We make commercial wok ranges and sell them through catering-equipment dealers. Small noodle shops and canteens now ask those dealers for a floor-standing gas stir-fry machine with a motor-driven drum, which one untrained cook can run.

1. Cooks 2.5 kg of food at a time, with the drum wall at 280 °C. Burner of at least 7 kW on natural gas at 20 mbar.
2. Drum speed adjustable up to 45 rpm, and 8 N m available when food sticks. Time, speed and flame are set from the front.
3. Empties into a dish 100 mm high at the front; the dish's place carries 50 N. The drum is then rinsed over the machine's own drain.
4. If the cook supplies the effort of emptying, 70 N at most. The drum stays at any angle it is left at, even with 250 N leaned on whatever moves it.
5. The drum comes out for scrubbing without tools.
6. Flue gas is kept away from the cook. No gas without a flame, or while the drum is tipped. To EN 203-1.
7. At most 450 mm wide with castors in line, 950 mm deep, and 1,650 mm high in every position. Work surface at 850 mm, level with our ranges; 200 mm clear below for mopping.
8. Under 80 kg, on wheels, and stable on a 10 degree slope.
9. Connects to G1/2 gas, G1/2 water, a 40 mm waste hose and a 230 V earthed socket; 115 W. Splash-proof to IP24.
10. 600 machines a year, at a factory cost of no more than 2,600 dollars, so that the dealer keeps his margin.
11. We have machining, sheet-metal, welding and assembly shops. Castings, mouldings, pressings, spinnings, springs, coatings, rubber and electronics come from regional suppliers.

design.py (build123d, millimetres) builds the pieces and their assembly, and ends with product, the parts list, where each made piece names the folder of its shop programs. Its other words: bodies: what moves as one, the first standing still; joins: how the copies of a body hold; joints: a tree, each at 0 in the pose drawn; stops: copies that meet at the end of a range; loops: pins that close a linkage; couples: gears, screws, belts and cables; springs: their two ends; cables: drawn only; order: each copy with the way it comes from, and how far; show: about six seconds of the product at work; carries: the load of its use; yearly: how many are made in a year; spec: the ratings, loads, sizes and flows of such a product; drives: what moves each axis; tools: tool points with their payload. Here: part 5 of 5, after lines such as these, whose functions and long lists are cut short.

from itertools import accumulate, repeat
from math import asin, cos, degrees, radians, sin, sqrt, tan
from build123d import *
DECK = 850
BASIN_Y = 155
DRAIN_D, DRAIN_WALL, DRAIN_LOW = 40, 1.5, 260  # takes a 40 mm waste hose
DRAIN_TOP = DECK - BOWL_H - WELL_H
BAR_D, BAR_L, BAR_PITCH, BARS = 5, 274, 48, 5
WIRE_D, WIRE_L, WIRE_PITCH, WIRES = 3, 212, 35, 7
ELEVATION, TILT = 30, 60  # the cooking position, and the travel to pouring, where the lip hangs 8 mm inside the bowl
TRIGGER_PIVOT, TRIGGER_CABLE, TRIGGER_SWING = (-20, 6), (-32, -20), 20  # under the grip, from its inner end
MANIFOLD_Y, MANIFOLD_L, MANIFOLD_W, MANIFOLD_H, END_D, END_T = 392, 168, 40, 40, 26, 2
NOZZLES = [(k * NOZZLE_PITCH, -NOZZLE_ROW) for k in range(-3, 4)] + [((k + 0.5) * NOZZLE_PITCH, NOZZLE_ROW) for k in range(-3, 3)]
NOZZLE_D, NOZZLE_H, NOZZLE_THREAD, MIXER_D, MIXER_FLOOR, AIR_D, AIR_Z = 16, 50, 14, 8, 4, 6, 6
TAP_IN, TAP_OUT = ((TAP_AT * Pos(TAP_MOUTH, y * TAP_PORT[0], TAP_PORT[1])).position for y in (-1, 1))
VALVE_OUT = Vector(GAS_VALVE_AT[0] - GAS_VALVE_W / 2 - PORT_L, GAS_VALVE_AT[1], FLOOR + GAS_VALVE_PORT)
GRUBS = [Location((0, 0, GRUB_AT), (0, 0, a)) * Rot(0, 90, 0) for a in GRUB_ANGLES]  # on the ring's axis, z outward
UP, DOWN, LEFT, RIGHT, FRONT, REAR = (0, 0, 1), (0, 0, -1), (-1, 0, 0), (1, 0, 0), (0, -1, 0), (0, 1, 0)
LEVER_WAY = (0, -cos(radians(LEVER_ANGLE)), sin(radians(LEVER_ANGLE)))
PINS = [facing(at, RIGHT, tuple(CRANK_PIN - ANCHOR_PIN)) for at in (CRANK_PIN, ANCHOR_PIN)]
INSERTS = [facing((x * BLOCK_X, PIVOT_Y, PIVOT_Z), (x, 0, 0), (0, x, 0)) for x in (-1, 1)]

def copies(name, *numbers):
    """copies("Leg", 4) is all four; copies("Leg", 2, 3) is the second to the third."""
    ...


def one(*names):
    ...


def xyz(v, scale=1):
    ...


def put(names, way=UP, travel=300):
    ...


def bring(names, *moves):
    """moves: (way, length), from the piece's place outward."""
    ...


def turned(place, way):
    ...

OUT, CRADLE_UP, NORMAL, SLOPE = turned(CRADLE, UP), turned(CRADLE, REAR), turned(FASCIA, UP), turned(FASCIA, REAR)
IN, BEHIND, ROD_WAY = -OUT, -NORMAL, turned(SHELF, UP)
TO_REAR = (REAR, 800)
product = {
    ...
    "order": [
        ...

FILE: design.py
        {"group": "fascia", "steps": [
            put("Fascia-1"), put(copies("Standoff", 4), NORMAL, 80), put("Keypad bezel-1", NORMAL, 80),
            put("Keypad spacer-1", NORMAL, 80), put("Keypad overlay-1", NORMAL, 80), put("Display window-1", BEHIND, 80),
            put("Panel board-1", BEHIND, 80), put(copies("Small screw", 4), BEHIND, 80),
            put(["Potentiometer body-1", "Potentiometer shaft-1"], BEHIND, 80), put("Speed dial-1", NORMAL, 80), put("Potentiometer nut-1", NORMAL, 80),
            put("Speed knob-1", NORMAL, 80), put("Speed knob screw-1", SLOPE, 200),
            put(["Run button body-1", "Run button cap-1"], NORMAL, 80), put("Run button nut-1", BEHIND, 80),
            put(["Gas tap body-1", "Gas tap spindle-1"], BEHIND, 80), put("Gas dial-1", NORMAL, 80), put(copies("Tap screw", 2), NORMAL, 80),
            put("Gas knob-1", NORMAL, 80), put("Gas knob screw-1", -SLOPE, 200)]},
        put("@fascia", FRONT), put(copies("Panel screw", 5, 6), FRONT, 80),
        {"group": "burner pipe", "steps": [put("Burner pipe-1"), put("Compression nut-3", RIGHT, 60), put("Compression nut-4", UP, 60)]},
        bring("@burner pipe", (LEFT, 14), (DOWN, 20), TO_REAR),
        {"group": "feed pipe", "steps": [put("Feed pipe-1"), put(copies("Compression nut", 2), RIGHT, 60)]},
        bring("@feed pipe", (LEFT, 24), TO_REAR),
        *[{"group": f"nozzle {k}", "steps": [put(f"Nozzle-{k}"), put(f"Jet-{k}", DOWN, 40)]} for k in range(1, len(NOZZLES) + 1)],
        {"group": "burner", "steps": [put("Manifold-1"), put("Burner inlet-1", DOWN), put("Manifold end-1", LEFT), put("Manifold end-2", RIGHT),
                                      put(copies("Burner stud", 2), DOWN), *[put(f"@nozzle {k}") for k in range(1, len(NOZZLES) + 1)]]},
        put("@burner"), bring(copies("Burner nut", 2), (DOWN, 80), TO_REAR),
        {"group": "guard", "steps": [put("Burner guard-1"), put("Electrode shelf-1", REAR), put("Warning label-1", FRONT),
                                     put(one("Electrode ceramic", "Electrode wire", "Electrode bush"), ROD_WAY), bring("Electrode nut-1", (-ROD_WAY, 30), (DOWN, 100)),
                                     put("Flame rod-1", ROD_WAY), bring("Flame rod nut-1", (-ROD_WAY, 30), (DOWN, 100))]},
        put("@guard"), put(copies("Guard screw", 2)),
        {"group": "cradle", "steps": [
            put("Front plate-1"), put(copies("Apron stud", 2), OUT, 60), put("Mouth ring-1", CRADLE_UP),
            {"group": "left side", "steps": [put("Left cheek-1"), put(copies("Clinch nut", 9, 10), -CRADLE_UP), put("Left trunnion-1", LEFT)]}, put("@left side", LEFT),
            {"group": "right side", "steps": [put("Right cheek-1"), put(copies("Clinch nut", 11, 12), -CRADLE_UP), put("Trunnion pad-1", LEFT), put(one("Right trunnion", "Crank pin"), RIGHT)]},
            put("@right side", RIGHT),
            put(copies("Cheek liner", 2), IN, 350), put(copies("Guide rail", 2), IN, 350), put("Back plate-1", IN), put("Sight tube-1", IN, 100),
            put(copies("Roller post", 2), OUT, 80), bring(copies("Roller nut", 2), (IN, 20), (-CRADLE_UP, 200)),
            bring("Apron-1", (IN, 14), (-CRADLE_UP, 200)), bring(copies("Apron nut", 2), (IN, 100), (-CRADLE_UP, 200)),
            *[put([f"Roller inner ring-{k}", f"Roller outer ring-{k}"], OUT, 80) for k in (1, 2)], put(copies("Roller washer", 2), OUT, 80), put(copies("Roller screw", 2), OUT, 80),

            {"group": "spindle unit", "steps": [
                put("Bearing housing-1"),
                {"group": "spindle", "steps": [put("Spindle-1"), put(["Bearing inner ring-1", "Bearing outer ring-1"], OUT, 100), put("Bearing spacer-1", IN, 100),
                                               put(["Bearing inner ring-2", "Bearing outer ring-2"], IN, 100)]},
                put("@spindle", IN), put("Circlip-1", IN, 100), put("Shaft seal-1", OUT, 100)]},
            put("@spindle unit", IN), put(copies("Housing screw", 4), OUT, 380),
            {"group": "shield", "steps": [put("Heat shield-1"), put(copies("Shield standoff", 4), OUT, 60), put("Heat blanket-1", IN, 60)]},
            bring("@shield", (OUT, 60), (CRADLE_UP, 400)), put(copies("Shield screw", 4), IN, 200),
            *[put(name, OUT, 400) for name in one("Slinger", "Plunger spring", "Plunger")],
            put(one("Drum sensor", "Thermal cut-out"), IN, 200), put("Earth terminal-4", IN, 200), put("Earth washer-4", IN, 200), put("Earth screw-1", IN, 200),
            put(one("Gearmotor case", "Gearmotor shaft"), IN, 100), put(copies("Gearbox screw", 4), IN, 100),
            {"group": "cover side", "steps": [put("Cover side-1"), put(copies("Clinch nut", 13, 14), OUT, 200),
                                              put("Cable socket-2", LEFT, 80), put("Socket nut-2", RIGHT, 80), put("Fan-1", RIGHT, 80), put(copies("Fan screw", 4), LEFT, 80)]},
            put("@cover side", IN), put(copies("Cover screw", 2), IN, 200), put("Motor cover-1", IN), put(copies("Cover screw", 3, 6), IN, 200),
            {"group": "drum", "steps": [put("Drum-1"), put("Drum hub-1", IN), put("Rim ring-1", OUT), bring(copies("Stirring rib", 4), (OUT, 350))]},
            put("@drum", OUT, 400), bring("Cross pin-1", (RIGHT, 60), (CRADLE_UP, 400)),
            {"group": "shroud", "steps": [put("Shroud-1"), *[put(name, CRADLE_UP) for name in copies("Flue collar half", 2)]]},
            put("@shroud", CRADLE_UP), put(copies("Shroud screw", 4), CRADLE_UP),
            *[put([f"Pillow block housing-{k}", f"Pillow block inner ring-{k}"], way, 100) for k, way in ((1, LEFT), (2, RIGHT))],
            *[put(name, turned(place * grub, UP), 60) for name, (place, grub) in zip(copies("Grub screw", 4), [(p, g) for p in INSERTS for g in GRUBS])]]},
        put("@cradle", UP, 400), put(copies("Block screw", 4), UP, 350), put("Lever key-1", UP, 350),
        {"group": "lever", "steps": [put("Lever hub-1"), put("Lever rod-1", LEVER_WAY), put(one("Trigger clamp", "Trigger blade"), LEVER_WAY),
                                     put("Trigger screw-1", RIGHT, 60), put("Lever grip-1", LEVER_WAY), put("Ball knob-1", LEVER_WAY)]},
        put("@lever", RIGHT, 100), put("Lever screw-1", UP, 350),
        # Locked, the gas spring keeps its length, so it slides onto its pins without load
        put(one("Gas spring tube", "Gas spring rod"), RIGHT, 100), put(copies("Pin clip", 2), turned(PINS[0], FRONT), 30),
        put("Cable plug-1", UP, 600), put("Cable plug-2", LEFT, 150), put("Mains plug-1", REAR),
        put("Front panel-1", FRONT), put(copies("Panel screw", 4), FRONT, 80), put("Rear panel-1", REAR), put(copies("Panel screw", 7, 12), REAR, 80),
        put("Strainer-1", UP, 150),
        {"group": "grid", "steps": [put("Grid frame-1"), put(copies("Grid bar", BARS), DOWN, 50), put(copies("Grid wire", WIRES), UP, 50)]},
        bring("@grid", (UP, 30), (FRONT, 400)),
    ],
    "show": [
        {"move": {"gas knob": 90, "speed knob": 90}, "seconds": 0.5},
        {"move": {"spin": 450}, "seconds": 1.7, "steady": True},
        {"move": {"trigger": TRIGGER_SWING, "spin": 530}, "seconds": 0.3, "steady": True},
        {"move": {"tilt": TILT, "spin": 720}, "seconds": 1.5},
        {"move": {"spin": 870}, "seconds": 0.6, "steady": True},
        {"move": {"tilt": 0, "spin": 1080}, "seconds": 1.5},
        {"move": {"trigger": 0, "gas knob": 0, "speed knob": 0}, "seconds": 0.4},
    ],
    "carries": [{"on": ["Drum-1"], "newtons": 25}, {"on": ["Grid frame-1"], "newtons": 50}],
    "spec": {
        "grams": 60000,
        "volts": 230, "watts": 115, "ip": 24,
        "hot": {"Drum-1": 280, **dict.fromkeys(copies("Nozzle", len(NOZZLES)), 250)},
        "flows": [{"of": "natural gas", "bar": 0.02, "in": xyz(TAP_OUT), "out": [NOZZLES[0][0], MANIFOLD_Y + NOZZLES[0][1], DECK + MANIFOLD_H + NOZZLE_H - 3], "bore": 0.6},
                  {"of": "natural gas", "bar": 0.02, "in": xyz(VALVE_OUT), "out": xyz(TAP_IN), "bore": 5},
                  {"of": "water", "bar": 0.01, "in": [0, BASIN_Y, DRAIN_TOP + 10], "out": [0, BASIN_Y, DRAIN_LOW + 5], "bore": 8}],
        "loads": [{"joint": "spin", "newton_metres": 8}, {"joint": "tilt", "newtons": 250}],
        "mates": [["Gas valve-1", "G1/2"], ["Water valve-1", "G1/2"]],
    },
}
